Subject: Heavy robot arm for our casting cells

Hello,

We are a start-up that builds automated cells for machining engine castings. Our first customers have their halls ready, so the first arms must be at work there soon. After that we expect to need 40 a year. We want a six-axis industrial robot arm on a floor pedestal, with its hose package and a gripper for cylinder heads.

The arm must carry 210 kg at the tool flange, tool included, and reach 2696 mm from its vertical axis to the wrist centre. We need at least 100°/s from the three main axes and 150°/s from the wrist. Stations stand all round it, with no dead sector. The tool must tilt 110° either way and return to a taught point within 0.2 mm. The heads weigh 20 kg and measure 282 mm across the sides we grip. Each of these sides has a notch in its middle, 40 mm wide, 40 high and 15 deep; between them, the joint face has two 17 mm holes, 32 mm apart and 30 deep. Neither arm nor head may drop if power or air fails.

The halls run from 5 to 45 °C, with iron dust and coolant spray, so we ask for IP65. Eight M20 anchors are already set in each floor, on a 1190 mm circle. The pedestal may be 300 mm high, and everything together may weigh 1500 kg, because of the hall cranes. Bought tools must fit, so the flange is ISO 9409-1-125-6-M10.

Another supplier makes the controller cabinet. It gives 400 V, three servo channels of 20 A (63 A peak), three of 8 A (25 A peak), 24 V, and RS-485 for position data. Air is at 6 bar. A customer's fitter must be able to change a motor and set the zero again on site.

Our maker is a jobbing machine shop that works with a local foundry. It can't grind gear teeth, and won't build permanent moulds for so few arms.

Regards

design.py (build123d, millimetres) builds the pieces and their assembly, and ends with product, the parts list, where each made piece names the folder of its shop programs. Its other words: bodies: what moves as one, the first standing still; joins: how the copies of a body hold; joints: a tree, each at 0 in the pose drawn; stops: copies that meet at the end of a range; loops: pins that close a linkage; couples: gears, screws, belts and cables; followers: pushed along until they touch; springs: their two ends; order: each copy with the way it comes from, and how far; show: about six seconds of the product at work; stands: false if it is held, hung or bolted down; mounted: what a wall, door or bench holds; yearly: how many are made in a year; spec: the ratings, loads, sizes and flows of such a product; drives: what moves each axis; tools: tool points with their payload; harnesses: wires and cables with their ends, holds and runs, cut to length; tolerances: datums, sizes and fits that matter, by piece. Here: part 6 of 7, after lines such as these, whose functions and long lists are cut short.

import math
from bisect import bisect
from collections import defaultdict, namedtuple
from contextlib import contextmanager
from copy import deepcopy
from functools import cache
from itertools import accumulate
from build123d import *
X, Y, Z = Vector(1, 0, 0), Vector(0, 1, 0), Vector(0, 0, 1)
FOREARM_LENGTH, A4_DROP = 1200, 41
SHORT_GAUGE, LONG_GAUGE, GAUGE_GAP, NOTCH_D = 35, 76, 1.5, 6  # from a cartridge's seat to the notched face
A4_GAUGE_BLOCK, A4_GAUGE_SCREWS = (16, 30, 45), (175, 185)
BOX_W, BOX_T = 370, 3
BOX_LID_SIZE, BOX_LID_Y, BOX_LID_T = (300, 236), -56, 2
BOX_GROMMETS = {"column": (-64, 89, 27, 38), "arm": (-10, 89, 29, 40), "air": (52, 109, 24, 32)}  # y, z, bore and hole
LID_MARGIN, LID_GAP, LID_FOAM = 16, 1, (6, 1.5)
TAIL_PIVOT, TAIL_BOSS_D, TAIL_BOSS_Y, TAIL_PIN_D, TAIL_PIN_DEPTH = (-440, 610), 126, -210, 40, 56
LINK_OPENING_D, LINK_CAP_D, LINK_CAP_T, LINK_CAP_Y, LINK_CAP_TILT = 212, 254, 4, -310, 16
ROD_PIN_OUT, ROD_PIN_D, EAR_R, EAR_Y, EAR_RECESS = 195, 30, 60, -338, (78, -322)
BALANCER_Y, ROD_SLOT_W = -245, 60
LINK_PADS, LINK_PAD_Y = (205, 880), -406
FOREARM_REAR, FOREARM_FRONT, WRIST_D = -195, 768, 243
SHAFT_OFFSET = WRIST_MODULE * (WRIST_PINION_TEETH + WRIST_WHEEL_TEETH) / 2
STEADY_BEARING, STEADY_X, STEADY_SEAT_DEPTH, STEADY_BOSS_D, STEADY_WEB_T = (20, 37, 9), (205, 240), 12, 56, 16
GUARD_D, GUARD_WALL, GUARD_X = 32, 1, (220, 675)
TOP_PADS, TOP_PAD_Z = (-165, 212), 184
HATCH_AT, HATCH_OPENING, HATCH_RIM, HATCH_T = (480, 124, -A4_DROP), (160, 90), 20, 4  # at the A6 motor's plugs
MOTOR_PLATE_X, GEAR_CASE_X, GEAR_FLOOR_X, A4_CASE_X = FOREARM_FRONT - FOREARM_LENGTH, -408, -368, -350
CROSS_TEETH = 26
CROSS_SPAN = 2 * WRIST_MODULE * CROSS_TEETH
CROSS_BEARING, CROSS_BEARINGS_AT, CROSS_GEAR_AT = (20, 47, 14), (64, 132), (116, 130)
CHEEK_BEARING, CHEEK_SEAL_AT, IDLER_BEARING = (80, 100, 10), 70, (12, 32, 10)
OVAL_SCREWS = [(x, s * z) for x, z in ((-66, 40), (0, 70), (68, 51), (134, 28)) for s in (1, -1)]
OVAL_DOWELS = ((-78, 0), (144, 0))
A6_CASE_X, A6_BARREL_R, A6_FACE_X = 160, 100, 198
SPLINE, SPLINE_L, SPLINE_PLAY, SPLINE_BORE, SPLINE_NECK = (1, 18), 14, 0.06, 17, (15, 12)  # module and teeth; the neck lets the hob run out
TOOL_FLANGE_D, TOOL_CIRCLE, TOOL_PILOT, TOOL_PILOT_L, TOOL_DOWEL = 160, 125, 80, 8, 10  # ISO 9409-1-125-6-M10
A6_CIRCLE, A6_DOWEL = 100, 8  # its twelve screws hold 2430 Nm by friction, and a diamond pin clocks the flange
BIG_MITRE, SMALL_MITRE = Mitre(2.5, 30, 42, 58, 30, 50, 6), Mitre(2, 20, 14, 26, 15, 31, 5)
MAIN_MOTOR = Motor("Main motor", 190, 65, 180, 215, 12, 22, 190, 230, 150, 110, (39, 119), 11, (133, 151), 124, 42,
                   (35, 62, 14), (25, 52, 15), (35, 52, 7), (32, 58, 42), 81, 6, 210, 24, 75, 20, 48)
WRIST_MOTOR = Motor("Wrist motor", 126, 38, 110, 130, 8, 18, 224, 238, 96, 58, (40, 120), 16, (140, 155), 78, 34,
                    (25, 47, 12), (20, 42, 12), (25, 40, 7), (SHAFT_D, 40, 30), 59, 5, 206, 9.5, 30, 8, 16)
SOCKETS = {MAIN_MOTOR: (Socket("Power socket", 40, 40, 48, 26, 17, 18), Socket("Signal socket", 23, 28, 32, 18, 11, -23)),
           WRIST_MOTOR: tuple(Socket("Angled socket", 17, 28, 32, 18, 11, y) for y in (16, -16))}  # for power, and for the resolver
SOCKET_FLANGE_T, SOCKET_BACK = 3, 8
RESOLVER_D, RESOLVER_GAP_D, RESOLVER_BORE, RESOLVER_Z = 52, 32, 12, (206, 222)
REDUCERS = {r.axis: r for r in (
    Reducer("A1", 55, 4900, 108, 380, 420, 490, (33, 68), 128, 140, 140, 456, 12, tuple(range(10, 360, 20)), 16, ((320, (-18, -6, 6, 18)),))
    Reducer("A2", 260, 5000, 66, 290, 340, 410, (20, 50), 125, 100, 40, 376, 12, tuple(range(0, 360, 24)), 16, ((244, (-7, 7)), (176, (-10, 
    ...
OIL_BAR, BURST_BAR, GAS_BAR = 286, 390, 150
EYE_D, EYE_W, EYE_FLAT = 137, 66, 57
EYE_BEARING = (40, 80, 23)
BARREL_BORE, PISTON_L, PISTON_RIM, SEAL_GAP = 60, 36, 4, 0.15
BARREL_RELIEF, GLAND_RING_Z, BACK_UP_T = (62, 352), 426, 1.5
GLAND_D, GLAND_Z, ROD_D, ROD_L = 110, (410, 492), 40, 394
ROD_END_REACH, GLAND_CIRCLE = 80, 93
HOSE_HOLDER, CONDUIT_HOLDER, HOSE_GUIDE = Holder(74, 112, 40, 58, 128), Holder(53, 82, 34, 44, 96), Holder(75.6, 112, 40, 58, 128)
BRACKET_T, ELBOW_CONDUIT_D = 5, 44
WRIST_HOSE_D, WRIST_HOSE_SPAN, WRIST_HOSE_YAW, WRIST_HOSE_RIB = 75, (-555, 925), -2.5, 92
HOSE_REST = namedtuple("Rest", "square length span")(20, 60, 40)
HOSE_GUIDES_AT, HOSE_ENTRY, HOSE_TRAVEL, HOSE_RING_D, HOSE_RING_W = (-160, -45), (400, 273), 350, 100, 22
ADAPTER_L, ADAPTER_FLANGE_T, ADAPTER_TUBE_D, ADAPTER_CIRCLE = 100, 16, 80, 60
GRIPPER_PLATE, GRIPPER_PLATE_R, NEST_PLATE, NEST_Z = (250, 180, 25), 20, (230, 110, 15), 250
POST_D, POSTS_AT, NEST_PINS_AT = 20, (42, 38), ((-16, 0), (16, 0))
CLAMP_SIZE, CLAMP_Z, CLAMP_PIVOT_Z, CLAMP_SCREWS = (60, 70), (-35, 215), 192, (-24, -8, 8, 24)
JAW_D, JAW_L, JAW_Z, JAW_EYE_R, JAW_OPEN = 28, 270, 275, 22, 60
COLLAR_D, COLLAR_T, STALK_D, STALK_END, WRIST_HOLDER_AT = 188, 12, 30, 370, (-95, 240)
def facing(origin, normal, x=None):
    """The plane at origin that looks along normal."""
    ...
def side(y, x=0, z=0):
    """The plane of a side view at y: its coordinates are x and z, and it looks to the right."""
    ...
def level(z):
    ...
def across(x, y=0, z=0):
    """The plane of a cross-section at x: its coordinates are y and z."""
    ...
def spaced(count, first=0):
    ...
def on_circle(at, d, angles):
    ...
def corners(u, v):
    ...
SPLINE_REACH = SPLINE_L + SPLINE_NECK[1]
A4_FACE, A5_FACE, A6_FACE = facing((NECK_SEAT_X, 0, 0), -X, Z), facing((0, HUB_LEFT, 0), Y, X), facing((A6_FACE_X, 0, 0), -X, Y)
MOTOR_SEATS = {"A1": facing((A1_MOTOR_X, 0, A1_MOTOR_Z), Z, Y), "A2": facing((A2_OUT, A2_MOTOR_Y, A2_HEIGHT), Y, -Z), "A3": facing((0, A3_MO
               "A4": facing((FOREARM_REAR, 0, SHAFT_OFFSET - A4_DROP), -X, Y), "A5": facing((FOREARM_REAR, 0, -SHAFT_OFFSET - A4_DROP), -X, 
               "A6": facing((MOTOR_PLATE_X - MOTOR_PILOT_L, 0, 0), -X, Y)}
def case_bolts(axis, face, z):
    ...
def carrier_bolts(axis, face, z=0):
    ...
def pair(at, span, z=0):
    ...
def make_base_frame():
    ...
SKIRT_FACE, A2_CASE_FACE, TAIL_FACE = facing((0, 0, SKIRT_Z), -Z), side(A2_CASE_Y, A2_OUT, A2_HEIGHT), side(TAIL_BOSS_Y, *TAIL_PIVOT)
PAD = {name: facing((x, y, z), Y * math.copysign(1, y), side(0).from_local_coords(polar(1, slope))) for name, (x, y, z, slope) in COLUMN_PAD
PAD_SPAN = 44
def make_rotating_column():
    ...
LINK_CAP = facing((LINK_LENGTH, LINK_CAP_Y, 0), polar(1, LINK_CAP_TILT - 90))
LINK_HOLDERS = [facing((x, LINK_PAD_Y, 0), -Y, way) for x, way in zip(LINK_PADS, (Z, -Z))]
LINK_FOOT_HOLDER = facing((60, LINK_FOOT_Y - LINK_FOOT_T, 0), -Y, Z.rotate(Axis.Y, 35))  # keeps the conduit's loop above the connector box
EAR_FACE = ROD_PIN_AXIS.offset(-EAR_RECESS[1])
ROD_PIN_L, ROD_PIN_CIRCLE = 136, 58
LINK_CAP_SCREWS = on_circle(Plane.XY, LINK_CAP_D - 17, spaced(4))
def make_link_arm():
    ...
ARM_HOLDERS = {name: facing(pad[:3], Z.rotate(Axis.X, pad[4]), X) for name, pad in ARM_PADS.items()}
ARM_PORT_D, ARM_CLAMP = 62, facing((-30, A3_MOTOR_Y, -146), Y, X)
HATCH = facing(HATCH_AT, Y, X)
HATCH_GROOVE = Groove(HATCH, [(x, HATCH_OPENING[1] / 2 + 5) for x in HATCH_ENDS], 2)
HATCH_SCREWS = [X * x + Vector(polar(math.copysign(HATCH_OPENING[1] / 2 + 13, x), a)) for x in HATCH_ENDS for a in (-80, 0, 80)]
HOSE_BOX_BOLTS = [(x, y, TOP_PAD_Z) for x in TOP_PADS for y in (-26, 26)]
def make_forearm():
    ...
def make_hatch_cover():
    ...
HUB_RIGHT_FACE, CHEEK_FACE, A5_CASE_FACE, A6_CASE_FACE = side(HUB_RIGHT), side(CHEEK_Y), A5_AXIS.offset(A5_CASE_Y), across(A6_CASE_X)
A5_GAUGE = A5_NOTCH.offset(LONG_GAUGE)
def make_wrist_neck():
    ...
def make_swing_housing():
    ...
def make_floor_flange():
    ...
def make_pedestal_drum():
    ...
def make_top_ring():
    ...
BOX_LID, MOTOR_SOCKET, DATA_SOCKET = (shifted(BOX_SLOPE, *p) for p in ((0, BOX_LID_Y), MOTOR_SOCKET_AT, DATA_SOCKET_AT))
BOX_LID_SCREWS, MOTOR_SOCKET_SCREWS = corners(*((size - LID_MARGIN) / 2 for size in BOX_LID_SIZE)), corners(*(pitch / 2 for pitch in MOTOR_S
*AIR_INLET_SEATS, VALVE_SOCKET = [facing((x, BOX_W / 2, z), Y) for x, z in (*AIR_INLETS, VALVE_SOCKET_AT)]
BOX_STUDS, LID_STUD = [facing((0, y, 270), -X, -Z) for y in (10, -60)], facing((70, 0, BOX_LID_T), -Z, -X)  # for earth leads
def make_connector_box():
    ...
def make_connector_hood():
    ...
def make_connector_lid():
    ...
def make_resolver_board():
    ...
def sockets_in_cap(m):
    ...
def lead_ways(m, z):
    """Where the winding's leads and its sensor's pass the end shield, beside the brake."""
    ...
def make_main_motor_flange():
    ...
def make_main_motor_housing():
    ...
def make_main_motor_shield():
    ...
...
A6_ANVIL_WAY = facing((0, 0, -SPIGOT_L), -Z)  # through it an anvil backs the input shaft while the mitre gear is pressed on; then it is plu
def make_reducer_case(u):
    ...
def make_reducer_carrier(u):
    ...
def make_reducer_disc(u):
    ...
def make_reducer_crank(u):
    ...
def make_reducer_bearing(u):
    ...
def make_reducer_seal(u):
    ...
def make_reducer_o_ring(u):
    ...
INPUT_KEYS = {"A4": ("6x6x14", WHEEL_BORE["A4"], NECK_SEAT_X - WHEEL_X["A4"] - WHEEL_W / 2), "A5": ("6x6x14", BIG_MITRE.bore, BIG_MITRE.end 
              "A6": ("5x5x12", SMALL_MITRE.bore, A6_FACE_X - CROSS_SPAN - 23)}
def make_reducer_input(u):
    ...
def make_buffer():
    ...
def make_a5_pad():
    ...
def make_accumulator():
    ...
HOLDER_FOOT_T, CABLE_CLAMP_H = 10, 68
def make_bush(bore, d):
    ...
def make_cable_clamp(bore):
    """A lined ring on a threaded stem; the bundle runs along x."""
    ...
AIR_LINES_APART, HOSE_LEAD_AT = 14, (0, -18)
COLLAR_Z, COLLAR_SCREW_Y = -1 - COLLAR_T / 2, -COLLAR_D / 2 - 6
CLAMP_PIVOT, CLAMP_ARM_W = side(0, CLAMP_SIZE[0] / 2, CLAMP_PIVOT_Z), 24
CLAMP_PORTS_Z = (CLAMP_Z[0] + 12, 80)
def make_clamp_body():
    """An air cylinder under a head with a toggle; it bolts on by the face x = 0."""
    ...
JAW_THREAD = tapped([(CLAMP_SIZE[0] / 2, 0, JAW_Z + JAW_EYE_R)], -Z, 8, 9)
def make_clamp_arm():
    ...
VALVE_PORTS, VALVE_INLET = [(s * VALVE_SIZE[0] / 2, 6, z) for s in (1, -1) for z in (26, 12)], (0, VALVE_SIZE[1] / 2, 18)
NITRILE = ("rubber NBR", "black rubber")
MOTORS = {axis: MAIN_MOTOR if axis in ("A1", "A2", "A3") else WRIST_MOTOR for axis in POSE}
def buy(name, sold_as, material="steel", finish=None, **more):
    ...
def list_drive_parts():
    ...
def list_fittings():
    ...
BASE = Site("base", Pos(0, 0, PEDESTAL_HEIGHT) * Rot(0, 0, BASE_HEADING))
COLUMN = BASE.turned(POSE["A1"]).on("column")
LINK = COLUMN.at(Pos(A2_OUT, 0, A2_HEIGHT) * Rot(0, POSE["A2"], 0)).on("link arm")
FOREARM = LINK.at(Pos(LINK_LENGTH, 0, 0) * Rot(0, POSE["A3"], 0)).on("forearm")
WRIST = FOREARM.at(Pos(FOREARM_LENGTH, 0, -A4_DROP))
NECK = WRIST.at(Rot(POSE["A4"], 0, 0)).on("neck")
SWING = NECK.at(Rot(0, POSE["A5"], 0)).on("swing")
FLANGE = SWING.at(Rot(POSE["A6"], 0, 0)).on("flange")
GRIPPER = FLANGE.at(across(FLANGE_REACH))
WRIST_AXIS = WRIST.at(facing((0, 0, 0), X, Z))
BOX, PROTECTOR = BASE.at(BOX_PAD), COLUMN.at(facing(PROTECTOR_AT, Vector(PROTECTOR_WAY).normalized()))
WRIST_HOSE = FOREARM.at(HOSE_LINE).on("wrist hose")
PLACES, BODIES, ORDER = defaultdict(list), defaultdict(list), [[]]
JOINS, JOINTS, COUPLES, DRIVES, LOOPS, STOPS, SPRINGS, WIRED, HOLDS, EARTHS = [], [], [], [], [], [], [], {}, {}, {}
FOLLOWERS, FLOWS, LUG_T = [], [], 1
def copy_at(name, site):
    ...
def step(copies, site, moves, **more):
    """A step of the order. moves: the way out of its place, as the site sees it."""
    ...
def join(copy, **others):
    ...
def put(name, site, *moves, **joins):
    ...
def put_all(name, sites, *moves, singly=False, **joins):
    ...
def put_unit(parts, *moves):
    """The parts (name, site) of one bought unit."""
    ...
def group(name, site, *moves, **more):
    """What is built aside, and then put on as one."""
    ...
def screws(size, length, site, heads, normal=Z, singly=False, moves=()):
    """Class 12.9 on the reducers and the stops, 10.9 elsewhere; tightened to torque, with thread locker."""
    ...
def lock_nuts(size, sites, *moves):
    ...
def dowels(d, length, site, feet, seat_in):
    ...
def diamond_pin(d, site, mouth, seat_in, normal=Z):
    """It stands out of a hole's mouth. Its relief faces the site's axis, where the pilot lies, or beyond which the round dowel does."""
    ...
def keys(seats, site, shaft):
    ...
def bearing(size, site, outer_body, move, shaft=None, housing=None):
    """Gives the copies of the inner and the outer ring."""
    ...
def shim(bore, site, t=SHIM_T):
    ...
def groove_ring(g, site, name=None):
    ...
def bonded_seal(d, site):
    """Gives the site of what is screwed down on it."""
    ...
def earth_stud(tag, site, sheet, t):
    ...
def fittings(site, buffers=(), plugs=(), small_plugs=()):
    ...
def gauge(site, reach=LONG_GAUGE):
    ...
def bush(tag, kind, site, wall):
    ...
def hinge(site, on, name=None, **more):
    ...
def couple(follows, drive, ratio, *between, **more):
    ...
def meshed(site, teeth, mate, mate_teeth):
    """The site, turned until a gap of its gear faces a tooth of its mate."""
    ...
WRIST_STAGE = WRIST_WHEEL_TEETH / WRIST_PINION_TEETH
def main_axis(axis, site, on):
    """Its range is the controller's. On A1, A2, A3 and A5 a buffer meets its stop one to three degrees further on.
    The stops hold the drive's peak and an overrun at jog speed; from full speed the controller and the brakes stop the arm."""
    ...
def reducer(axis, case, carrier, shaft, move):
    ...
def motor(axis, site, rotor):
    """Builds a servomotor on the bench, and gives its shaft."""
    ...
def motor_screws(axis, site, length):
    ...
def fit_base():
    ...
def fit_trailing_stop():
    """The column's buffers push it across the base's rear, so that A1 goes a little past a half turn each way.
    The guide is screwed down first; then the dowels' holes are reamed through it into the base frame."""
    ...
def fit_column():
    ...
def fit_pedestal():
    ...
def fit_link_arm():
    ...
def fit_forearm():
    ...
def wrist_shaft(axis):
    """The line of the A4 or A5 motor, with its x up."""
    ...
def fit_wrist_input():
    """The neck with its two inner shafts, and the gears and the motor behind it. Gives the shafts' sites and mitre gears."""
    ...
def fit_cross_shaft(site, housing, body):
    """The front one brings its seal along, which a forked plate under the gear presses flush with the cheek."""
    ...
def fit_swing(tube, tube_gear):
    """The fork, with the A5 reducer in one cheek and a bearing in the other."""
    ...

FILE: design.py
def fit_flange(core, core_gear):
    """The way of A6 round the wrist's centre: mitre gears, three spur gears, mitre gears and the reducer."""
    teeth, cover = SMALL_MITRE.teeth, SWING.at(CHEEK_FACE)
    rear = meshed(SWING.at(side(0)).on("rear cross shaft"), teeth, core.over(), teeth)
    idler = meshed(SWING.at(side(0, CROSS_SPAN / 2)).on("idler"), CROSS_TEETH, rear, CROSS_TEETH)
    front = meshed(SWING.at(side(0, CROSS_SPAN)).on("front cross shaft"), CROSS_TEETH, idler, CROSS_TEETH)
    shaft = meshed(SWING.at(across(CROSS_SPAN)).on("A6 input"), teeth, front, teeth)
    face, shaft_at_face = SWING.at(A6_FACE), shaft.up(A6_FACE_X - CROSS_SPAN).over()
    with group("A6 reducer", shaft, Z * 90):
        gearing = reducer("A6", face, FLANGE.at(A6_FACE), shaft_at_face, Z * 20)
        shim(SMALL_MITRE.bore, shaft.up(SMALL_MITRE.end))
        keys([INPUT_KEYS["A6"]], shaft_at_face, gearing.input)
        input_gear = put("Small mitre gear", shaft, Z * -30, press=gearing.input)
        fittings(FLANGE.at(A6_FACE), plugs=[A6_ANVIL_WAY])
    screws(8, 30, face, case_bolts("A6", Plane.XY, REDUCERS["A6"].flange[0]), -Z)
    rear_shaft, rear_gear = fit_cross_shaft(rear, "Wrist trunnion-1", NECK.body)
    front_shaft, front_gear = fit_cross_shaft(front, "Swing housing-1", SWING.body)
    dowels(6, 16, cover.up(-8), OVAL_DOWELS[:1], "Swing housing-1")
    diamond_pin(6, cover, Vector(OVAL_DOWELS[1]), "Swing housing-1")
    with group("oval cover", cover, Z * 50):
        pin = dowels(IDLER_BEARING[0], 28, cover, [IDLER_PIN_SEAT.offset(-IDLER_PIN_DEPTH)], put("Oval cover", cover))[0]
        groove_ring(OVAL_GROOVE, cover, "Oval cover O-ring")
        with group("idler", idler, Z * -40):
            wheel = put("Idler gear", idler)
            bearing(IDLER_BEARING, idler.up(CROSS_GEAR_AT[0] + 2).on(SWING.body), idler.body, Z * -30, pin, wheel)
    screws(6, 40, cover.up(OVAL_H - OVAL_SUNK), OVAL_SCREWS)
    fittings(cover, plugs=OVAL_PLUGS)
    gauge(SWING.at(A5_GAUGE))
    with group("tool flange", GRIPPER, Z * 30):
        flange = put("Tool flange", GRIPPER)
        diamond_pin(A6_DOWEL, GRIPPER, A6_DOWEL_AT, flange, -Z)
        diamond_pin(TOOL_DOWEL, GRIPPER, TOOL_DOWEL_AT, flange)
    screws(8, 20, GRIPPER, carrier_bolts("A6", Plane.XY, -9))
    main_axis("A6", GRIPPER.up(-TOOL_FLANGE_T), SWING)
    for site in (shaft.up(50), front.up(CROSS_BEARINGS_AT[1]), idler.up(CROSS_GEAR_AT[0]), rear.up(CROSS_BEARINGS_AT[1])):
        hinge(site, SWING.body)
    couple(shaft.body, "A6", REDUCERS["A6"].ratio, gearing.input, gearing.carrier, unit=True)
    couple(front.body, shaft.body, -1, front_gear, input_gear)
    couple(idler.body, front.body, -1, wheel, front_shaft)
    couple(rear.body, idler.body, -1, rear_shaft, wheel)
    hinge(core.up(TUBE_SPAN[1] - 3), NECK.body)
    # A5 carries the cross shaft's gear round the core shaft's, so the controller turns the A6 motor with it; that share is left out of the couple
    couple(core.body, rear.body, 1, core_gear, rear_gear)


def fit_connecting_shaft(axis):
    """It goes in through its motor's opening and its guard, and onto the pinion's spline."""
    line = wrist_shaft(axis)
    with group(f"{axis} connecting shaft", line, Z * -1000):
        bar = put("Connecting shaft", line)
        steady = line.up(STEADY_X[0] + STEADY_SEAT_DEPTH - STEADY_BEARING[2] - FOREARM_LENGTH)
        join(bearing(STEADY_BEARING, steady, FOREARM.body, Z * -380)[0], glue=bar)
        for end in (line.up(CONNECTING_SPAN[0]), line.up(CONNECTING_SPAN[1]).over()):
            hub = put("Spline hub", end, Z * -40, glue=bar)  # the compound also shuts the broach's flutes
            put("Spring pin", end.at(across(-SPLINE_HUB_D / 2, 0, HUB_PIN_AT)), Z * 40, press=(hub, bar))
        foot = line.up(CONNECTING_SPAN[0] + HUB_ENGAGED)
        SPRINGS.append({"copy": put("Shaft spring", foot, Z * -60), "from": [line.body, foot.point()], "to": [line.body, line.point(Z * BAR_SPAN[0])]})


def grease_ring(tip):
    """It is stretched over a spline, into the neck."""
    d = SPLINE_NECK[0]
    step([copy_at(buy(f"O-ring {d}x{HUB_CORD}", f"ORING {d}x{HUB_CORD}", *NITRILE), tip.up(SPLINE_REACH - HUB_CORD / 2))], tip, (), in_place="opened")


def fit_hatch():
    """The A6 motor is plugged through it once the wrist is on, and unplugged before the wrist comes off."""
    groove_ring(HATCH_GROOVE, FOREARM, "Hatch O-ring")
    put("Hatch cover", FOREARM.at(HATCH), Z * 30)
    screws(5, 16, FOREARM.at(HATCH).up(HATCH_T), HATCH_SCREWS)


def fit_wrist():
    with group("wrist", WRIST_AXIS, Z * 300):
        tube, core = fit_wrist_input()
    screws(10, 180, WRIST, case_bolts("A4", A4_FACE, REDUCERS["A4"].flange[0] + CASE_SCREW_SUNK["A4"]), X)
    put("Neck ring half", WRIST_AXIS, X * 140)
    put("Notched ring half", WRIST_AXIS.turned(180), X * 140)
    screws(5, 25, WRIST_AXIS, wrist_circle(RING_SCREW_X, RING_SCREW_ANGLES))
    put("A4 gauge block", WRIST_AXIS, X * -40)
    screws(5, 55, WRIST_AXIS, wrist_circle(A4_GAUGE_SPAN[1], A4_GAUGE_SCREWS))
    gauge(WRIST_AXIS.at(A4_GAUGE), SHORT_GAUGE)
    fit_swing(*tube)
    fit_flange(*core)
    for axis in ("A4", "A5"):
        line, seat_of_motor = wrist_shaft(axis), FOREARM.at(MOTOR_SEATS[axis])
        fit_connecting_shaft(axis)
        with group(f"{axis} motor", seat_of_motor, Z * 80):
            motor(axis, seat_of_motor, line.up(FOREARM_REAR - FOREARM_LENGTH).over())
            grease_ring(line.up(CONNECTING_SPAN[0] + HUB_ENGAGED).over())
        motor_screws(axis, seat_of_motor, 35)
        hinge(line.up(GEAR_CASE_X), FOREARM.body)
    fit_hatch()
    couple("A4 rotor", "A4 input", -WRIST_STAGE, "A4 pinion-1", "A4 wheel-1")
    # A4 carries the A5 tube round with the neck, so the controller turns the A5 motor with it; that share is left out of the couple
    couple("A5 rotor", "A5 tube", -WRIST_STAGE, "A5 pinion-1", "A5 wheel-1")


def fit_counterbalance():
    """It is pinned on empty, and then pumped up with oil through its filling coupling."""
    tail = Vector(TAIL_PIVOT[0], BALANCER_Y, TAIL_PIVOT[1])
    reach = (COLUMN.frame.inverse() * LINK.frame * Pos(0, BALANCER_Y, ROD_PIN_OUT)).position - tail
    cylinder = COLUMN.at(facing(tail, reach.normalized(), Y)).on("cylinder")
    rod_eye, pin = cylinder.up(reach.length).on("piston"), COLUMN.at(TAIL_FACE)
    piston, eye_face = rod_eye.up(-ROD_END_REACH - ROD_L), cylinder.at(facing((-EYE_W / 2, 0, 0), -X, Z))
    tail_pin = put("Tail pin", pin, Z * 80, press="Rotating column-1")
    with group("counterbalance", pin, Z * 260, turn={"at": pin.point(), "axis": pin.way(), "angle": 20}):
        tube = put("Cylinder barrel", cylinder)
        put("Oil manifold", cylinder, Z * 120, weld=tube)
        eye = put("Cylinder eye", eye_face, X * -30, weld=put("Cylinder bottom", cylinder, Z * -30, weld=tube))
        with group("piston", piston, Z * 380):
            head = put("Piston", piston)
            groove_ring(PISTON_FACE_GROOVE, piston)
            put("Piston rod", piston, Z * 30)
            screws(16, 45, piston.up(PISTON_SUNK - PISTON_L).over(), [(0, 0)])
            for name, (_, start, _) in zip(("Piston seal", "Piston guide"), PISTON_GROOVES):
                step([copy_at(name, piston.up(start))], piston, (), in_place="opened")
            join("Piston seal-1", press=head)
        for name, z in (("Gland back-up ring", BARREL_GROOVE[1]), (buy("O-ring 71x3", "ORING 71x3", *NITRILE), GLAND_RING_Z)):
            step([copy_at(name, cylinder.up(z))], cylinder, (), in_place="opened")
        with group("gland", cylinder, Z * 240):
            gland = put("Cylinder gland", cylinder)
            for name, at in (("Rod seal", cylinder.up(ROD_SEAL_HEEL).over()), ("Rod bush", cylinder.up(ROD_BUSH_Z)), ("Rod wiper", cylinder.up(WIPER_Z))):
                put(name, at, Z * 60, press=gland)
        screws(8, 100, cylinder, on_circle(level(GLAND_Z[1] - GLAND_SUNK), GLAND_CIRCLE, spaced(6)))
        put_unit([("Rod end", rod_eye), ("Rod end ball", rod_eye.on(LINK.body))], Z * 60)
        for name, at in zip(("Filling coupling", "Rupture plug", "Accumulator", "Accumulator"), cylinder.each(MANIFOLD_PLUGS + ACCUMULATOR_SEATS)):
            put(name, bonded_seal(18, at), Z * 30)
        put("Pressure gauge", bonded_seal(10, cylinder.at(GAUGE_SEAT)), Z * 40)
    bearing(EYE_BEARING, pin.up(TAIL_PIN_SHOULDER), cylinder.body, Z * 70, tail_pin, eye)
    put("Bearing washer", pin.up(TAIL_PIN_END), Z * 50)
    screws(16, 30, pin, [(0, 0, TAIL_PIN_END + 3)])
    put("Eye cap", eye_face, Z * 30, press=eye)
    put("Rod pin", LINK.at(EAR_FACE), Z * 170)
    screws(8, 20, LINK.at(EAR_FACE), on_circle(level(6), ROD_PIN_CIRCLE, spaced(4, 45)))
    hinge(cylinder.at(across(0)), COLUMN.body)
    JOINTS.append({"name": "piston", "type": "slide", "on": cylinder.body, "moves": piston.body, "at": piston.point(), "axis": piston.way()})
    FLOWS.extend({"of": "oil", "bar": OIL_BAR, "in": cylinder.point(((BARREL_BORE + ROD_D) / 4, 0, GALLERY_Z)), "out": cylinder.point(at.offset(-14).origin), "bore": 6}
                 for at in ACCUMULATOR_SEATS)
    LOOPS.append({"between": [piston.body, LINK.body], "at": rod_eye.point(), "axis": rod_eye.way(X)})


def holder(tag, kind, site, screw_length=20, *moves, screw_moves=()):
    size = {"Hose holder": HOSE_HOLDER, "Conduit holder": CONDUIT_HOLDER}[kind]
    HOLDS[tag] = {"by": put(kind, site, *(moves or [Z * 40])), "at": site.point((0, 0, size.height)), "along": site.way(Y)}
    if screw_length:
        screws(6, screw_length, site, pair(Plane.XY, size.span, HOLDER_FOOT_T), singly=True, moves=screw_moves)


def put_with_nuts(name, site, holes, move):
    with group(name.lower(), site, move):
        put_all("Clinch nut", site.each([facing(h.at + h.along * BRACKET_T, h.along) for h in holes]), Z * 20, press=put(name, site))

def fit_hose_supports():
    put_with_nuts("Side bracket", COLUMN, SIDE_BRACKET_HOLES, Y * -260)
    for name in ("Well bracket", "Hose eye"):
        put(name, COLUMN, Y * 260)
    for pad in ("side", "well", "eye"):
        screws(8, 16, COLUMN.at(PAD[pad]), pair(Plane.XY, PAD_SPAN, BRACKET_T))
    bush("well", "Hose bush", COLUMN.at(WELL_BUSH), "Well bracket-1")
    holder("tail", "Hose holder", COLUMN.at(PAD["tail"]))
    holder("column side", "Conduit holder", COLUMN.at(SIDE_HOLDER_SEATS[0]), screw_moves=(Z * 26, Y * 400))
    holder("side", "Hose holder", COLUMN.at(SIDE_HOLDER_SEATS[1]))
    HOLDS["protector"] = {"by": put("Hose protector", PROTECTOR, Z * 40), "at": PROTECTOR.point(), "along": PROTECTOR.way()}
    holder("link foot", "Conduit holder", LINK.at(LINK_FOOT_HOLDER))
    cap = LINK.at(LINK_CAP)
    plate = put("Link cap", cap, Z * 60)
    screws(5, 16, cap.up(LINK_CAP_T), LINK_CAP_SCREWS)
    bush("link head", "Conduit bush", cap.up(LINK_CAP_T), plate)
    with group("guide tube", LINK, Y * -60):
        put("Guide tube", LINK.at(across(sum(LINK_PADS) / 2, LINK_PAD_Y - HOSE_HOLDER.height)))
        for tag, at in zip(("link low", "link high"), LINK.each(LINK_HOLDERS)):
            holder(tag, "Hose holder", at, 0, Y * 30)
    screws(6, 20, LINK, [p for at in LINK_HOLDERS for p in pair(at, HOSE_HOLDER.span, HOLDER_FOOT_T)], -Y)
    holder("forearm", "Hose holder", FOREARM.at(ARM_HOLDERS["hose"]))
    holder("spare", "Conduit holder", FOREARM.at(ARM_HOLDERS["spare"]))


def fit_hose_box():
    """The wrist hose slides through the front guide, and a spring draws its ring back onto the rest with 65 to 515 N. The spring's guide ends the stroke."""
    front = HOSE_GUIDES_AT[1] - HOSE_GUIDE.width / 2
    put_with_nuts("Hose box floor", FOREARM, HOSE_FLOOR_HOLES, Z * 60)
    screws(8, 20, FOREARM.up(BRACKET_T), HOSE_BOX_BOLTS)
    holder("box entry", "Conduit holder", FOREARM.at(HOSE_ENTRY_SEAT))
    rest = put("Hose rest", FOREARM.at(HOSE_REST_SEAT).at(facing((0, 0, HOSE_REST.square / 2), X, Z)), X * 40)
    screws(6, 35, FOREARM, pair(HOSE_REST_SEAT, HOSE_REST.span, HOSE_REST.square))
    with group("wrist hose", FOREARM, Z * 140):
        hose = put("Wrist hose", WRIST_HOSE)
        guide = put("Hose guide", FOREARM.at(HOSE_GUIDE_SEATS[1]), Y * 560)
        spring = put("Return spring", WRIST_HOSE.up(SPRING_FOOT).on(FOREARM.body), Z * -510)
        spring_guide = put("Spring guide", FOREARM.at(HOSE_GUIDE_SEATS[0]), Y * 440)
        seat_ring = put("Hose ring", WRIST_HOSE.up(SPRING_FOOT - HOSE_RING_W), Z * -40, clamp=hose)
    screws(6, 20, FOREARM, [p for at in HOSE_GUIDE_SEATS for p in pair(at, HOSE_GUIDE.span, HOLDER_FOOT_T)])
    with group("hose box cover", FOREARM, Z * 160):
        right = put("Right box wall", FOREARM)
        walls = (right, put("Left box wall", FOREARM, Y * 40, weld=right))
        put("Hose box lid", FOREARM, (X + Z) * 40, weld=walls)
        for k, wall in enumerate(walls):
            put_all("Cover lug", FOREARM.up(HOSE_FLOOR_Z).each(COVER_LUGS[2 * k:2 * k + 2]), Z * -50, weld=wall)
    for x, y in COVER_LUGS:
        screws(6, 16, FOREARM.up(TOP_PAD_Z), [(x, y)], -Z, moves=(Z * 20, Y * math.copysign(400, -y)))
    JOINTS.append({"name": "hose", "type": "slide", "on": FOREARM.body, "moves": WRIST_HOSE.body, "at": WRIST_HOSE.point((0, 0, front)), "axis": WRIST_HOSE.way(),
                   "range": [0, HOSE_TRAVEL]})
    STOPS.extend({"joint": "hose", "at": at, "between": meet} for at, *meet in ((0, seat_ring, rest), (HOSE_TRAVEL, seat_ring, spring_guide)))
    SPRINGS.append({"copy": spring, "from": [FOREARM.body, WRIST_HOSE.point((0, 0, front))], "to": [WRIST_HOSE.body, WRIST_HOSE.point((0, 0, SPRING_FOOT))]})


def fit_gripper():
    collar = put("Flange collar", GRIPPER, Z * 40, clamp="Tool flange-1")
    screws(6, 25, GRIPPER, [(14, COLLAR_SCREW_Y, COLLAR_Z)], X)
    put("Wrist holder", GRIPPER, Y * 160, clamp=collar)
    put("Stalk cap", GRIPPER.at(facing((0, STALK_END, COLLAR_Z), Y)), Z * 30, press=collar)
    with group("gripper adapter", GRIPPER, Z * 60):
        diamond_pin(TOOL_DOWEL, GRIPPER, *ADAPTER_DOWELS, put("Gripper adapter", GRIPPER))
    screws(10, 30, GRIPPER.up(ADAPTER_FLANGE_T), TOOL_BOLTS)
    with group("gripper", GRIPPER, Z * 180):
        put("Gripper plate", GRIPPER)
        put_all("Gripper post", GRIPPER.each(corners(*POSTS_AT)), Z * 30)
        screws(8, 40, GRIPPER.up(ADAPTER_L), corners(*POSTS_AT), -Z)
        put("Gripper valve", GRIPPER.at(VALVE_SEAT), Z * 30)
        screws(4, 45, GRIPPER, pair(VALVE_SEAT, 24, VALVE_SIZE[2]), -Z)
        for name, clamp in zip(("upper jaw", "lower jaw"), GRIPPER.each(CLAMP_SEATS)):
            body, arm = put_unit([("Clamp body", clamp), ("Clamp arm", clamp.on(name))], X * 40)
            screws(8, 80, clamp, [Vector(p) + X * CLAMP_SIZE[0] for p in CLAMP_BOLTS], X)
            put("Jaw bar", clamp.at(side(0, CLAMP_SIZE[0] / 2, JAW_Z)).on(name), Z * 170)
            put("Set screw", clamp.at(Pos(JAW_THREAD[0].at)).on(name), Z * 20)
            hinge(clamp.at(CLAMP_PIVOT).over().on(name), FLANGE.body, range=[0, JAW_OPEN])
            DRIVES.append({"joint": name, "by": [body, arm], "rated": 60, "peak": 160, "speed": 120})
    screws(8, 40, GRIPPER.up(GRIPPER_PLATE[2]), ADAPTER_BOLTS)
    with group("nest plate", GRIPPER, Z * 70):
        dowels(16, 40, GRIPPER.up(NEST_Z), NEST_PINS_AT, put("Nest plate", GRIPPER))
    screws(8, 20, GRIPPER.up(NEST_FRONT - NEST_SUNK), corners(*POSTS_AT))


def fit_lid():
    """It bears on the rivet nuts' heads, and squeezes the foam by a third."""
    site = BOX.at(BOX_LID).up(LID_GAP)
    lock_nuts(6, [at.up(BOX_T + LUG_T) for at in BOX.each(BOX_STUDS)], Z * 20)
    put("Lid foam", BOX.at(BOX_LID), Z * 40, glue="Connector hood-1")
    with group("connector lid", site, Z * 40):
        earth_stud("lid", site.at(LID_STUD), put("Connector lid", site), BOX_LID_T)
        lock_nuts(6, [site.at(LID_STUD).up(BOX_LID_T + LUG_T)], Z * 20)
    screws(5, 16, site.up(BOX_LID_T), BOX_LID_SCREWS)


for stage in (list_drive_parts, list_fittings, fit_base, fit_trailing_stop, fit_column, fit_pedestal, fit_link_arm, fit_counterbalance, fit_forearm,
              fit_hose_supports, fit_wrist, fit_hose_box, fit_gripper, fit_lid):
    stage()


# ================================================================ Wiring
# The cabinet is left out. It holds the drives, the brake supply and the two-channel stop circuit that cuts both.
# 3 x 400 V from six drive channels, 20 A (63 A peak) for A1 to A3 and 8 A (25 A peak) for A4 to A6: motor cable socket, each axis's power cable, its winding.
# 24 V, 6 A from the brake outputs: the same socket and cables, 1 A to each spring-applied brake.
# 24 V, 0.5 A and the serial line: data socket, data cable, J7 of the resolver board, which makes its own 15 V, 5 V and 3.3 V.
# Each axis's resolver and winding sensor: its screened cable to J1 to J6 of that board, with a twisted pair each for excitation, sine, cosine and sensor.
# Earth: a core to each motor's socket and shell; a lead from the motor cable socket to the box and one to its lid; 6 mm2 to base, column, link arm and forearm, one wire a screw.
# Screens: each is clamped all round in its motor plug's shell, and bared in the conductive grommet where it enters the box. Its drain wire goes on to the
# screen terminal of its module, which lies on the socket's frame, or to pin 9 of its board socket, which two standoffs tie to the box.
# Air at 6 bar, and 24 V, 0.1 A from two fused outputs, one for each coil: inlet and valve socket, hose package, wrist hose, wrist holder, gripper valve. The second air line is spare.
# At work the wrist hose is coupled in its holder: it reaches 1275 from the box, where a downward pick has a chord of 1090, and a cell's program
# keeps A4 and A6 from winding it round the wrist. It is drawn uncoupled
POWER_CORES = (("U", "black"), ("V", "brown"), ("W", "grey"), ("PE", "green-yellow"), ("BRAKE+", "red"), ("BRAKE-", "blue"))
POWER_CABLES = {MAIN_MOTOR: {"kind": "6x6 screened robot cable", "d": 14}, WRIST_MOTOR: {"kind": "6x1.5 screened robot cable", "d": 9}}  # the thin brake pair lies between the four large cores
SIGNAL_COLOURS = ("white", "brown", "green", "yellow", "grey", "pink", "blue", "red")
VALVE_CABLE = {"kind": "3x0.34 robot cable", "cores": [["VALVE_SHUT+", "1", "1", "brown", 0.1], ["VALVE-", "2", "2", "blue", 0.1], ["VALVE_OPEN+", "3", "3", "black", 0.1]]}
RESOLVER_CABLE, SCREEN_NET = {"kind": "4x2x0.14 screened robot cable", "d": 5.4}, "SCREEN"
DATA_NETS = ("+24V", "GND", "RS485_A", "RS485_B")


def resolver_nets(axis):
    return *(f"{winding}_{axis}_{leg}" for winding in ("EXC", "SIN", "COS") for leg in "PN"), f"TEMP_{axis}", "GND"


def end_on(copy, by, site, **more):
    return {"on": copy, "by": by, "at": site.point(), "out": site.way(), "row": site.way(Y), **more}


def earth_ends(*tags):
    return {tag: {"on": copy, "by": f"ring M{size}", "at": site.point(), "out": site.way(X), "row": site.way()} for tag in tags for copy, size, site in [EARTHS[tag]]}


def earth_wire(start, end):
    return ["PE", f"{start}.1", f"{end}.1", "6 mm2 green-yellow flex"]


def breakout(site, at, along):
    return {"at": site.point(at), "along": site.way(Vector(along).normalized())}


def led(site, *points):
    return [site.point(p) for p in points]


def base_loop(bundle):
    """Each bundle hangs in a loop under A1, laid untwisted at its zero, so that 185 degrees spread over 1.4 m."""
    y = BOX_GROMMETS[bundle][0]
    return led(BASE, (-200, y, 0), (-110, y, -175), (-6, y / 2, -60))


def held(*tags):
    return {tag: HOLDS[tag] for tag in tags}


# For each axis: its bundle, the hold that its two cables leave from, their way, and their free lengths at the base and at the motor
BRANCHES = {"A1": ("column", "column left", COLUMN, [(-110, 290, 630)], (260, 140, 390, 390)),
            "A2": ("column", "column left", COLUMN, [(20, 265, 490), (250, 261, 395)], (255, 135, 590, 645)),
            "A3": ("arm", "left port", FOREARM, [(295, 240, -10)], (200, 185, 265, 300)),
            "A4": ("arm", "elbow", FOREARM, [(-190, 130, -50)], (235, 190, 375, 395)),
            "A5": ("arm", "elbow", FOREARM, [], (190, 200, 315, 320)),
            "A6": ("arm", "guard", FOREARM, [], (365, 215, 180, 165))}
MOTOR_LEADS = {MAIN_MOTOR: (dict(winding=175, brake=142, sensor=175, resolver=130), 4),
               WRIST_MOTOR: (dict(winding=130, brake=110, sensor=130, resolver=110), 1)}  # free lengths, and the phases' mm2


def motor_harness():
    ends, cables, runs = {}, [], []
    for k, (axis, m) in enumerate(MOTORS.items()):
        ends[f"{axis} module"] = end_on("Motor cable socket-1", "screw", BOX.at(MOTOR_SOCKET).at(Pos(16 * k - 40, 0, -MOTOR_SOCKET_DEPTH)).over(), pitch=5)
        ends[f"{axis} input"] = {"board": "Resolver board-1", "ref": f"J{k + 1}", "keyed": "by length and label"}
        for (kind, pins), (socket, site, size) in zip((("power", 7), ("resolver", 9)), WIRED[axis].sockets):
            mouth = site.up(SOCKET_L) if sockets_in_cap(m) else site.at(across(SOCKET_L, 0, ANGLED_SOCKET_H))
            ends[f"{axis} {kind}"] = end_on(socket, f"M{size.d} {pins}", mouth, fitted_in_place=True, keyed="by length and label",
                                            **{"after": "@wrist" if axis == "A6" else f"@{axis} motor"} if m == WRIST_MOTOR else {})
        amps = (m.amps, m.amps, m.amps, 0, 1, 1)
        cables += [{**POWER_CABLES[m], "from": f"{axis} module", "to": f"{axis} power",
                    "cores": [[net if net == "PE" else f"{axis} {net}", str(n + 1), str(n + 1), colour + " 0.5 mm2" * net.startswith("BRAKE"), amps[n]]
                              for n, (net, colour) in enumerate(POWER_CORES)] + [[f"{axis} {SCREEN_NET}", "7", "7", "clear 1.5 mm2", 0]]},
                   {**RESOLVER_CABLE, "from": f"{axis} input", "to": f"{axis} resolver",
                    "cores": [[net, str(n + 1), str(n + 1), SIGNAL_COLOURS[n], 0.05] for n, net in enumerate(resolver_nets(axis))] + [[SCREEN_NET, "9", "9", "clear", 0]]}]
        bundle, hold, site, points, lengths = BRANCHES[axis]
        runs += [[f"{axis} module", lengths[0], f"box {bundle}"], [f"{axis} input", lengths[1], f"box {bundle}"],
                 [hold, lengths[2], *led(site, *points), f"{axis} power"], [hold, lengths[3], *led(site, *points), f"{axis} resolver"]]
    ends |= earth_ends("base earth 1", "base earth 2", "column earth", "link earth 1", "link earth 2", "forearm earth")
    runs += [["base earth 1", 90, "box column"], ["base earth 2", 130, "box arm"], ["column left", 125, "column earth"],
             ["link foot", 135, "link earth 1"], ["link foot", 145, "link earth 2"], ["elbow", 255, *led(FOREARM, (-170, 120, -190), (-204, 80, -198)), "forearm earth"]]
    trunk = [["box column", 98, "base column"], ["box arm", 98, "base arm"],
             {"via": ["base column", 1420, *base_loop("column"), *led(COLUMN, (-6, 26, 260), (-6, 20, 440)), "column left"], "cover": "braid"},
             {"via": ["base arm", 1440, *base_loop("arm"), *led(COLUMN, (-6, -26, 260), (-6, -26, 440), (-70, -108, 545)), "column right"], "cover": "braid"},
             ["column right", 155, "tail port"], ["right port", 140, "guard"],
             {"via": ["tail port", 350, *led(COLUMN, (-270, -320, 440)), "column side", 700, *led(COLUMN, (190, -300, 420)), "link foot"], "cover": "conduit 40"},
             {"via": ["link foot", 1210, *led(LINK, (180, -265, -70), (600, -320, 30), (900, -280, 20), (1020, -250, 0)), "link head"], "cover": "ties"},
             {"via": ["link head", 860, *led(FOREARM, (130, -480, 10), (300, -340, 32)), "right port"], "cover": "conduit 33"},
             {"via": ["right port", 224, "left port", 475, *led(FOREARM, (250, 215, -100), (110, 170, -150)), "elbow"], "cover": "ties"}]
    holds = held("box column", "box arm", "base column", "base arm", "column left", "column right", "column side", "link foot", "link head", "right port", "left port", "elbow")
    holds["guard"] = {"tie": "Shaft guard-1", **breakout(FOREARM, (375, 0, SHAFT_OFFSET - A4_DROP - GUARD_D / 2 - 8), (1, 1, 0))}
    return {"name": "Motor harness", "after": "@guide tube", "ends": ends, "holds": {**holds, "tail port": breakout(COLUMN, (-340, -200, 505), (0, -3, -1))},
            "runs": trunk + runs, "cables": cables,
            "wires": [earth_wire("base earth 1", "column earth"), earth_wire("base earth 2", "link earth 1"), earth_wire("link earth 2", "forearm earth")]}


def box_earth_leads():
    frame = end_on("Motor cable socket-1", "screw", BOX.at(MOTOR_SOCKET).at(Pos(49, -12, -MOTOR_SOCKET_DEPTH)).over())
    return [{"name": f"{start.capitalize()} earth lead", "after": "@nest plate", "ends": ends, "runs": [[start, length, f"{start} stud"]], "wires": [earth_wire(start, f"{start} stud")]}
            for start, length, ends in (("socket", 200, {"socket": frame, **earth_ends("socket stud")}), ("lid", 200, earth_ends("lid", "lid stud")))]


def motor_leads(axis):
    """Inside a motor. Power socket: U, V, W on pins 1 to 3, earth on 4, the brake on 5 and 6. Signal socket: the resolver on 1 to 6, the winding's sensor on 7 and 8.
    The leads are drawn out through their holes and soldered before the sockets are screwed down."""
    m, (site, winding, brake, resolver, (power, signal)) = MOTORS[axis], WIRED[axis]
    (lengths, phase), brake_top = MOTOR_LEADS[m], m.shield[1] + m.brake_l
    starts, ways = lead_ways(m, m.stack[1] + m.winding), lead_ways(m, brake_top)
    supplied, signals = [(f"{axis} {net}", colour) for net, colour in POWER_CORES], list(zip(resolver_nets(axis), SIGNAL_COLOURS))

    def lead(name, unit, start, way, socket, cores, pins, size, amps):
        copy, place, kind = socket
        back = place.over().up(SOCKET_BACK)
        cups = {str(pin): back.point(p) for pin, p in enumerate(on_circle(Plane.XY, kind.pins, spaced(len(cores))), 1) if pin in pins}
        return {"name": f"{axis} {name} leads", "after": f"@{axis} motor cap", "runs": [[name, lengths[name], *led(site, *way), "socket"]],
                "ends": {name: end_on(unit, "lead", site.at(start), pitch=1), "socket": end_on(copy, "solder", back, pins=cups, fitted_in_place=True)},
                "wires": [[cores[pin - 1][0], f"{name}.{n}", f"socket.{pin}", f"{size} {cores[pin - 1][1]} PTFE", amps] for n, pin in enumerate(pins, 1)]}

    return [lead("winding", winding, facing(starts[0], Z, Y), ways[:1], power, supplied, (1, 2, 3), f"{phase} mm2", m.amps),
            lead("brake", brake, facing((-m.brake_d / 4, m.brake_d / 4, brake_top), Z), [(10, 28, brake_top + 7)], power, supplied, (5, 6), "AWG24", 1),
            lead("resolver", resolver, facing((-21, 0, RESOLVER_Z[0]), -Z), [(0, -26, brake_top + 7)], signal, signals, range(1, 7), "AWG28", 0.05),
            lead("sensor", winding, facing(starts[1], Z, Y), ways[1:], signal, signals, (7, 8), "AWG28", 0.05)]


def data_harness():
    ends = {"socket": end_on("Straight socket-1", "solder", BOX.at(DATA_SOCKET).over().up(8), pitch=2.5), "board": {"board": "Resolver board-1", "ref": "J7"}}
    cores = [[net, str(n + 1), str(n + 1), SIGNAL_COLOURS[n], 0.5 if n < 2 else 0.05] for n, net in enumerate(DATA_NETS)]
    return {"name": "Data cable", "after": "@nest plate", "ends": ends, "runs": [["socket", 310, *led(BASE, (-415, 40, 240)), "board"]],
            "cables": [{"kind": "4x0.25 screened cable", "from": "socket", "to": "board", "cores": cores}]}


def hose_package():
    ends, runs, rear = {}, [], WRIST_HOSE.up(WRIST_HOSE_SPAN[0]).over()
    loop = led(FOREARM, (-100, 280, 240), (-255, 150, 245))
    for k, (inlet, outlet) in enumerate(zip(BOX.each(AIR_INLET_SEATS), rear.each(pair(Plane.XY, AIR_LINES_APART))), 1):
        ends |= {f"inlet {k}": end_on(f"Air inlet-{k}", "fitting", inlet.over().up(20)), f"outlet {k}": end_on("Wrist hose-1", "fitting", outlet)}
        runs += [[f"inlet {k}", 165 + 20 * k, "box air"], ["box entry", 930, *loop, f"outlet {k}"]]
    ends |= {"socket": end_on("Straight socket-2", "solder", BOX.at(VALVE_SOCKET).over().up(8), pitch=2.5), "lead": end_on("Wrist hose-1", "screw", rear.at(Pos(HOSE_LEAD_AT)), pitch=3)}
    runs += [["socket", 235, "box air"], ["box entry", 930, *loop, "lead"], ["box air", 100, "base air"],
             ["base air", 1340, *base_loop("air"), *led(COLUMN, (30, 0, 260), (30, 0, 440)), "well"],
             {"via": ["well", 660, *led(COLUMN, (-40, 70, 760), (-190, 170, 750)), "tail", 835, *led(COLUMN, (-585, -20, 490), (-530, -270, 480)), "protector", 180, "side",
                      860, *led(COLUMN, (180, -460, 470)), "link low", 676, "link high"], "cover": "conduit 56"},
             {"via": ["link high", 1010, *led(LINK, (1130, -490, 20)), *led(FOREARM, (220, -330, 40)), "forearm"], "cover": "conduit 48"},  # slack for the whole of A3
             {"via": ["forearm", 780, *led(FOREARM, (435, -50, 140), (470, 70, 125), (560, 170, 110), (600, 260, 170)), "box entry"], "cover": "conduit 40"}]
    return {"name": "Hose package", "after": "@wrist hose", "ends": ends, "runs": runs,
            "holds": held("box air", "base air", "well", "tail", "protector", "side", "link low", "link high", "forearm", "box entry"),
            "cables": [{"kind": "PU hose 12x8", "d": 12, "from": f"inlet {k}", "to": f"outlet {k}"} for k in (1, 2)] + [{**VALVE_CABLE, "from": "socket", "to": "lead"}]}


def gripper_lines():
    valve, lines = GRIPPER.at(VALVE_SEAT), []
    for k, port in enumerate(VALVE_PORTS):
        jaw, way = k // 2, math.copysign(1, port[0])
        cylinder = GRIPPER.at(CLAMP_SEATS[jaw]).at(facing((CLAMP_SIZE[0] / 2, -way * CLAMP_SIZE[1] / 2, CLAMP_PORTS_Z[k % 2]), Y * -way))
        ends = {"valve": end_on("Gripper valve-1", "fitting", valve.at(facing(port, X * way))), "far": end_on(f"Clamp body-{jaw + 1}", "fitting", cylinder)}
        lines.append((f"Clamp hose {k + 1}", ends, [(215, 170)[k % 2]], {"kind": "PU hose 6x4", "d": 6}))
    coupling = lambda by, y, **more: end_on("Wrist holder-1", by, GRIPPER.at(Pos(-31, WRIST_HOLDER_AT[1] + y, COLLAR_Z + 12)), **more)
    way_round = led(GRIPPER, (-50, -100, 50), (-56, 0, 55), (-40, 160, 50))
    lines += [("Valve hose", {"valve": end_on("Gripper valve-1", "fitting", valve.at(facing(VALVE_INLET, Y))), "far": coupling("fitting", 14)}, [470, *way_round], {"kind": "PU hose 6x4", "d": 6}),
              ("Valve lead", {"valve": end_on("Gripper valve-1", "lead", valve.at(facing((0, 10, VALVE_SIZE[2] + 14), Y)), pitch=2), "far": coupling("screw", 34, pitch=3)}, [480, *way_round],
               VALVE_CABLE)]
    return [{"name": name, "ends": ends, "runs": [["valve", *way, "far"]], "cables": [{"from": "valve", "to": "far", **cable}]} for name, ends, way, cable in lines]


HARNESSES = [*(leads for axis in MOTORS for leads in motor_leads(axis)), motor_harness(), data_harness(), *box_earth_leads(), hose_package(), *gripper_lines()]


def copies(name, piece):
    return [place * piece for place in PLACES[name]]


if __name__ == "__main__":
    assembly = Compound(children=[
        *copies("Base frame", make_base_frame()),  # Base frame
        *copies("Connector box", make_connector_box()),  # Connector box
        *copies("Connector hood", make_connector_hood()),  # Connector hood
        *copies("Resolver board", make_resolver_board()),  # Resolver board
        *copies("Trailing stop", make_trailing_stop()),  # Trailing stop
        *copies("Stop guide", make_stop_guide()),  # Stop guide
        *copies("Rotating column", make_rotating_column()),  # Rotating column
        *copies("A1 stop", make_a1_stop()),  # A1 stop
        *copies("A1 gauge holder", make_a1_gauge_holder()),  # A1 gauge holder
        *copies("Main motor flange", make_main_motor_flange()),  # Main motor flange
        *copies("Main motor shaft", make_main_motor_shaft()),  # Main motor shaft
        *copies("Main motor housing", make_main_motor_housing()),  # Main motor housing
        *copies("Main motor shield", make_main_motor_shield()),  # Main motor shield
        *copies("Main motor cap", make_main_motor_cap()),  # Main motor cap
        *copies("A1 pinion", make_a1_pinion()),  # A1 pinion
        *copies("Floor flange", make_floor_flange()),  # Floor flange
        *copies("Pedestal drum", make_pedestal_drum()),  # Pedestal drum
        *copies("Top ring", make_top_ring()),  # Top ring
        *copies("Link arm", make_link_arm()),  # Link arm
        *copies("Tail pin", make_tail_pin()),  # Tail pin
        *copies("Cylinder barrel", make_cylinder_barrel()),  # Cylinder barrel
        *copies("Oil manifold", make_oil_manifold()),  # Oil manifold
        *copies("Cylinder bottom", make_cylinder_bottom()),  # Cylinder bottom
        *copies("Cylinder eye", make_cylinder_eye()),  # Cylinder eye
        *copies("Piston rod", make_piston_rod()),  # Piston rod
        *copies("Piston", make_piston()),  # Piston
        *copies("Cylinder gland", make_cylinder_gland()),  # Cylinder gland
        *copies("Rod pin", make_rod_pin()),  # Rod pin
        *copies("Forearm", make_forearm()),  # Forearm
        *copies("Side bracket", make_side_bracket()),  # Side bracket
        *copies("Well bracket", make_well_bracket()),  # Well bracket
        *copies("Hose eye", make_hose_eye()),  # Hose eye
        *copies("Link cap", make_link_cap()),  # Link cap
        *copies("Wrist neck", make_wrist_neck()),  # Wrist neck
        *copies("A5 drive tube", make_a5_drive_tube()),  # A5 drive tube
        *copies("A6 core shaft", make_a6_core_shaft()),  # A6 core shaft
        *copies("Wrist gear case", make_wrist_gear_case()),  # Wrist gear case
        *copies("A4 wheel", make_a4_wheel()),  # A4 wheel
        *copies("A5 wheel", make_a5_wheel()),  # A5 wheel
        *copies("A4 pinion", make_a4_pinion()),  # A4 pinion
        *copies("A5 pinion", make_a5_pinion()),  # A5 pinion
        *copies("Wrist motor plate", make_wrist_motor_plate()),  # Wrist motor plate
        *copies("Coupling sleeve", make_coupling_sleeve()),  # Coupling sleeve
        *copies("Wrist motor flange", make_wrist_motor_flange()),  # Wrist motor flange
        *copies("Wrist motor shaft", make_wrist_motor_shaft()),  # Wrist motor shaft
        *copies("Wrist motor housing", make_wrist_motor_housing()),  # Wrist motor housing
        *copies("Wrist motor shield", make_wrist_motor_shield()),  # Wrist motor shield
        *copies("Wrist motor cap", make_wrist_motor_cap()),  # Wrist motor cap
        *copies("Connecting shaft", make_connecting_shaft()),  # Connecting shaft
        *copies("Spline hub", make_spline_hub()),  # Spline hub
        *copies("Shaft spring", make_shaft_spring()),  # Shaft spring
        *copies("Shaft guard", make_shaft_guard()),  # Shaft guard
        *copies("Neck ring half", make_neck_ring_half()),  # Neck ring half
        *copies("Notched ring half", make_notched_ring_half()),  # Notched ring half
        *copies("A4 gauge block", make_a4_gauge_block()),  # A4 gauge block
        *copies("Hatch cover", make_hatch_cover()),  # Hatch cover
        *copies("Swing housing", make_swing_housing()),  # Swing housing
        *copies("Round cover", make_round_cover()),  # Round cover
        *copies("Wrist trunnion", make_wrist_trunnion()),  # Wrist trunnion
        *copies("Cheek spacer", make_cheek_spacer()),  # Cheek spacer
        *copies("Cross shaft", make_cross_shaft()),  # Cross shaft
        *copies("Oval cover", make_oval_cover()),  # Oval cover
        *copies("Idler gear", make_idler_gear()),  # Idler gear
        *copies("Tool flange", make_tool_flange()),  # Tool flange
        *copies("Hose box floor", make_hose_box_floor()),  # Hose box floor
        *copies("Return spring", make_return_spring()),  # Return spring
        *copies("Hose rest", make_hose_rest()),  # Hose rest
        *copies("Right box wall", make_right_box_wall()),  # Right box wall
        *copies("Left box wall", make_left_box_wall()),  # Left box wall
        *copies("Hose box lid", make_hose_box_lid()),  # Hose box lid
        *copies("Cover lug", make_cover_lug()),  # Cover lug
        *copies("Gripper adapter", make_gripper_adapter()),  # Gripper adapter
        *copies("Gripper plate", make_gripper_plate()),  # Gripper plate
        *copies("Gripper post", make_gripper_post()),  # Gripper post
        *copies("Jaw bar", make_jaw_bar()),  # Jaw bar
        *copies("Nest plate", make_nest_plate()),  # Nest plate
        *copies("Connector lid", make_connector_lid()),  # Connector lid
        *copies("A1 reducer O-ring", make_reducer_o_ring(REDUCERS["A1"])),  # A1 reducer O-ring
        *copies("A1 reducer bearing", make_reducer_bearing(REDUCERS["A1"])),  # A1 reducer bearing
        *copies("A1 reducer carrier", make_reducer_carrier(REDUCERS["A1"])),  # A1 reducer carrier
        *copies("A1 reducer case", make_reducer_case(REDUCERS["A1"])),  # A1 reducer case
        *copies("A1 reducer crank", make_reducer_crank(REDUCERS["A1"])),  # A1 reducer crank
        *copies("A1 reducer disc", make_reducer_disc(REDUCERS["A1"])),  # A1 reducer disc
        *copies("A1 reducer input", make_reducer_input(REDUCERS["A1"])),  # A1 reducer input
        *copies("A1 reducer seal", make_reducer_seal(REDUCERS["A1"])),  # A1 reducer seal
        *copies("A2 reducer O-ring", make_reducer_o_ring(REDUCERS["A2"])),  # A2 reducer O-ring
        *copies("A2 reducer bearing", make_reducer_bearing(REDUCERS["A2"])),  # A2 reducer bearing
        *copies("A2 reducer carrier", make_reducer_carrier(REDUCERS["A2"])),  # A2 reducer carrier

        *copies("A2 reducer case", make_reducer_case(REDUCERS["A2"])),  # A2 reducer case
        *copies("A2 reducer crank", make_reducer_crank(REDUCERS["A2"])),  # A2 reducer crank
        *copies("A2 reducer disc", make_reducer_disc(REDUCERS["A2"])),  # A2 reducer disc
        *copies("A2 reducer input", make_reducer_input(REDUCERS["A2"])),  # A2 reducer input
        *copies("A2 reducer seal", make_reducer_seal(REDUCERS["A2"])),  # A2 reducer seal
        *copies("A3 reducer O-ring", make_reducer_o_ring(REDUCERS["A3"])),  # A3 reducer O-ring
        *copies("A3 reducer bearing", make_reducer_bearing(REDUCERS["A3"])),  # A3 reducer bearing
        *copies("A3 reducer carrier", make_reducer_carrier(REDUCERS["A3"])),  # A3 reducer carrier
        *copies("A3 reducer case", make_reducer_case(REDUCERS["A3"])),  # A3 reducer case
        *copies("A3 reducer crank", make_reducer_crank(REDUCERS["A3"])),  # A3 reducer crank
        *copies("A3 reducer disc", make_reducer_disc(REDUCERS["A3"])),  # A3 reducer disc
        *copies("A3 reducer input", make_reducer_input(REDUCERS["A3"])),  # A3 reducer input
        *copies("A3 reducer seal", make_reducer_seal(REDUCERS["A3"])),  # A3 reducer seal
        *copies("A4 reducer O-ring", make_reducer_o_ring(REDUCERS["A4"])),  # A4 reducer O-ring
        *copies("A4 reducer bearing", make_reducer_bearing(REDUCERS["A4"])),  # A4 reducer bearing
        *copies("A4 reducer carrier", make_reducer_carrier(REDUCERS["A4"])),  # A4 reducer carrier
        *copies("A4 reducer case", make_reducer_case(REDUCERS["A4"])),  # A4 reducer case
        *copies("A4 reducer crank", make_reducer_crank(REDUCERS["A4"])),  # A4 reducer crank
        *copies("A4 reducer disc", make_reducer_disc(REDUCERS["A4"])),  # A4 reducer disc
        *copies("A4 reducer input", make_reducer_input(REDUCERS["A4"])),  # A4 reducer input
        *copies("A4 reducer seal", make_reducer_seal(REDUCERS["A4"])),  # A4 reducer seal
        *copies("A5 pad", make_a5_pad()),  # A5 pad
        *copies("A5 reducer O-ring", make_reducer_o_ring(REDUCERS["A5"])),  # A5 reducer O-ring
        *copies("A5 reducer bearing", make_reducer_bearing(REDUCERS["A5"])),  # A5 reducer bearing
        *copies("A5 reducer carrier", make_reducer_carrier(REDUCERS["A5"])),  # A5 reducer carrier
        *copies("A5 reducer case", make_reducer_case(REDUCERS["A5"])),  # A5 reducer case
        *copies("A5 reducer crank", make_reducer_crank(REDUCERS["A5"])),  # A5 reducer crank
        *copies("A5 reducer disc", make_reducer_disc(REDUCERS["A5"])),  # A5 reducer disc
        *copies("A5 reducer input", make_reducer_input(REDUCERS["A5"])),  # A5 reducer input
        *copies("A5 reducer seal", make_reducer_seal(REDUCERS["A5"])),  # A5 reducer seal
        *copies("A6 reducer O-ring", make_reducer_o_ring(REDUCERS["A6"])),  # A6 reducer O-ring
        *copies("A6 reducer bearing", make_reducer_bearing(REDUCERS["A6"])),  # A6 reducer bearing
        *copies("A6 reducer carrier", make_reducer_carrier(REDUCERS["A6"])),  # A6 reducer carrier
        *copies("A6 reducer case", make_reducer_case(REDUCERS["A6"])),  # A6 reducer case
        *copies("A6 reducer crank", make_reducer_crank(REDUCERS["A6"])),  # A6 reducer crank
        *copies("A6 reducer disc", make_reducer_disc(REDUCERS["A6"])),  # A6 reducer disc
        *copies("A6 reducer input", make_reducer_input(REDUCERS["A6"])),  # A6 reducer input
        *copies("A6 reducer seal", make_reducer_seal(REDUCERS["A6"])),  # A6 reducer seal
        *copies("Accumulator", make_accumulator()),  # Accumulator
        *copies("Air inlet", make_air_inlet()),  # Air inlet
        *copies("Angled socket", make_angled_socket(SOCKETS[WRIST_MOTOR][0])),  # Angled socket
        *copies("Bearing 12x32x10 inner ring", make_inner_ring(12, 32, 10)),  # Bearing 12x32x10 inner ring
        *copies("Bearing 12x32x10 outer ring", make_outer_ring(12, 32, 10)),  # Bearing 12x32x10 outer ring
        *copies("Bearing 20x32x7 inner ring", make_inner_ring(20, 32, 7)),  # Bearing 20x32x7 inner ring
        *copies("Bearing 20x32x7 outer ring", make_outer_ring(20, 32, 7)),  # Bearing 20x32x7 outer ring
        *copies("Bearing 20x37x9 inner ring", make_inner_ring(20, 37, 9)),  # Bearing 20x37x9 inner ring
        *copies("Bearing 20x37x9 outer ring", make_outer_ring(20, 37, 9)),  # Bearing 20x37x9 outer ring
        *copies("Bearing 20x42x12 inner ring", make_inner_ring(20, 42, 12)),  # Bearing 20x42x12 inner ring
        *copies("Bearing 20x42x12 outer ring", make_outer_ring(20, 42, 12)),  # Bearing 20x42x12 outer ring
        *copies("Bearing 20x47x14 inner ring", make_inner_ring(20, 47, 14)),  # Bearing 20x47x14 inner ring
        *copies("Bearing 20x47x14 outer ring", make_outer_ring(20, 47, 14)),  # Bearing 20x47x14 outer ring
        *copies("Bearing 25x47x12 inner ring", make_inner_ring(25, 47, 12)),  # Bearing 25x47x12 inner ring
        *copies("Bearing 25x47x12 outer ring", make_outer_ring(25, 47, 12)),  # Bearing 25x47x12 outer ring
        *copies("Bearing 25x52x15 inner ring", make_inner_ring(25, 52, 15)),  # Bearing 25x52x15 inner ring
        *copies("Bearing 25x52x15 outer ring", make_outer_ring(25, 52, 15)),  # Bearing 25x52x15 outer ring
        *copies("Bearing 35x62x14 inner ring", make_inner_ring(35, 62, 14)),  # Bearing 35x62x14 inner ring
        *copies("Bearing 35x62x14 outer ring", make_outer_ring(35, 62, 14)),  # Bearing 35x62x14 outer ring
        *copies("Bearing 40x52x7 inner ring", make_inner_ring(40, 52, 7)),  # Bearing 40x52x7 inner ring
        *copies("Bearing 40x52x7 outer ring", make_outer_ring(40, 52, 7)),  # Bearing 40x52x7 outer ring
        *copies("Bearing 40x80x23 inner ring", make_inner_ring(40, 80, 23)),  # Bearing 40x80x23 inner ring
        *copies("Bearing 40x80x23 outer ring", make_outer_ring(40, 80, 23)),  # Bearing 40x80x23 outer ring
        *copies("Bearing 45x85x19 inner ring", make_inner_ring(45, 85, 19)),  # Bearing 45x85x19 inner ring
        *copies("Bearing 45x85x19 outer ring", make_outer_ring(45, 85, 19)),  # Bearing 45x85x19 outer ring
        *copies("Bearing 80x100x10 inner ring", make_inner_ring(80, 100, 10)),  # Bearing 80x100x10 inner ring
        *copies("Bearing 80x100x10 outer ring", make_outer_ring(80, 100, 10)),  # Bearing 80x100x10 outer ring
        *copies("Bearing washer", make_ring(17, 50, 3)),  # Bearing washer
        *copies("Bolt M24x65", make_hexagon_bolt(24, 65)),  # Bolt M24x65
        *copies("Bonded seal M10 lip", make_bonded_seal_lip(10)),  # Bonded seal M10 lip
        *copies("Bonded seal M10 ring", make_bonded_seal_ring(10)),  # Bonded seal M10 ring
        *copies("Bonded seal M18 lip", make_bonded_seal_lip(18)),  # Bonded seal M18 lip
        *copies("Bonded seal M18 ring", make_bonded_seal_ring(18)),  # Bonded seal M18 ring
        *copies("Box air bush", make_bush(*BOX_GROMMETS["air"][2:])),  # Box air bush
        *copies("Box arm bush", make_bush(*BOX_GROMMETS["arm"][2:])),  # Box arm bush
        *copies("Box column bush", make_bush(*BOX_GROMMETS["column"][2:])),  # Box column bush
        *copies("Buffer", make_buffer()),  # Buffer
        *copies("Cable bush", make_bush(26, ARM_PORT_D)),  # Cable bush
        *copies("Cable clamp 19", make_cable_clamp(19)),  # Cable clamp 19
        *copies("Cable clamp 24", make_cable_clamp(24)),  # Cable clamp 24
        *copies("Cable clamp 27", make_cable_clamp(27)),  # Cable clamp 27
        *copies("Cable clamp 29", make_cable_clamp(29)),  # Cable clamp 29
        *copies("Circlip 47", make_circlip(47)),  # Circlip 47
        *copies("Circlip 62", make_circlip(62)),  # Circlip 62
        *copies("Clamp arm", make_clamp_arm()),  # Clamp arm
        *copies("Clamp body", make_clamp_body()),  # Clamp body
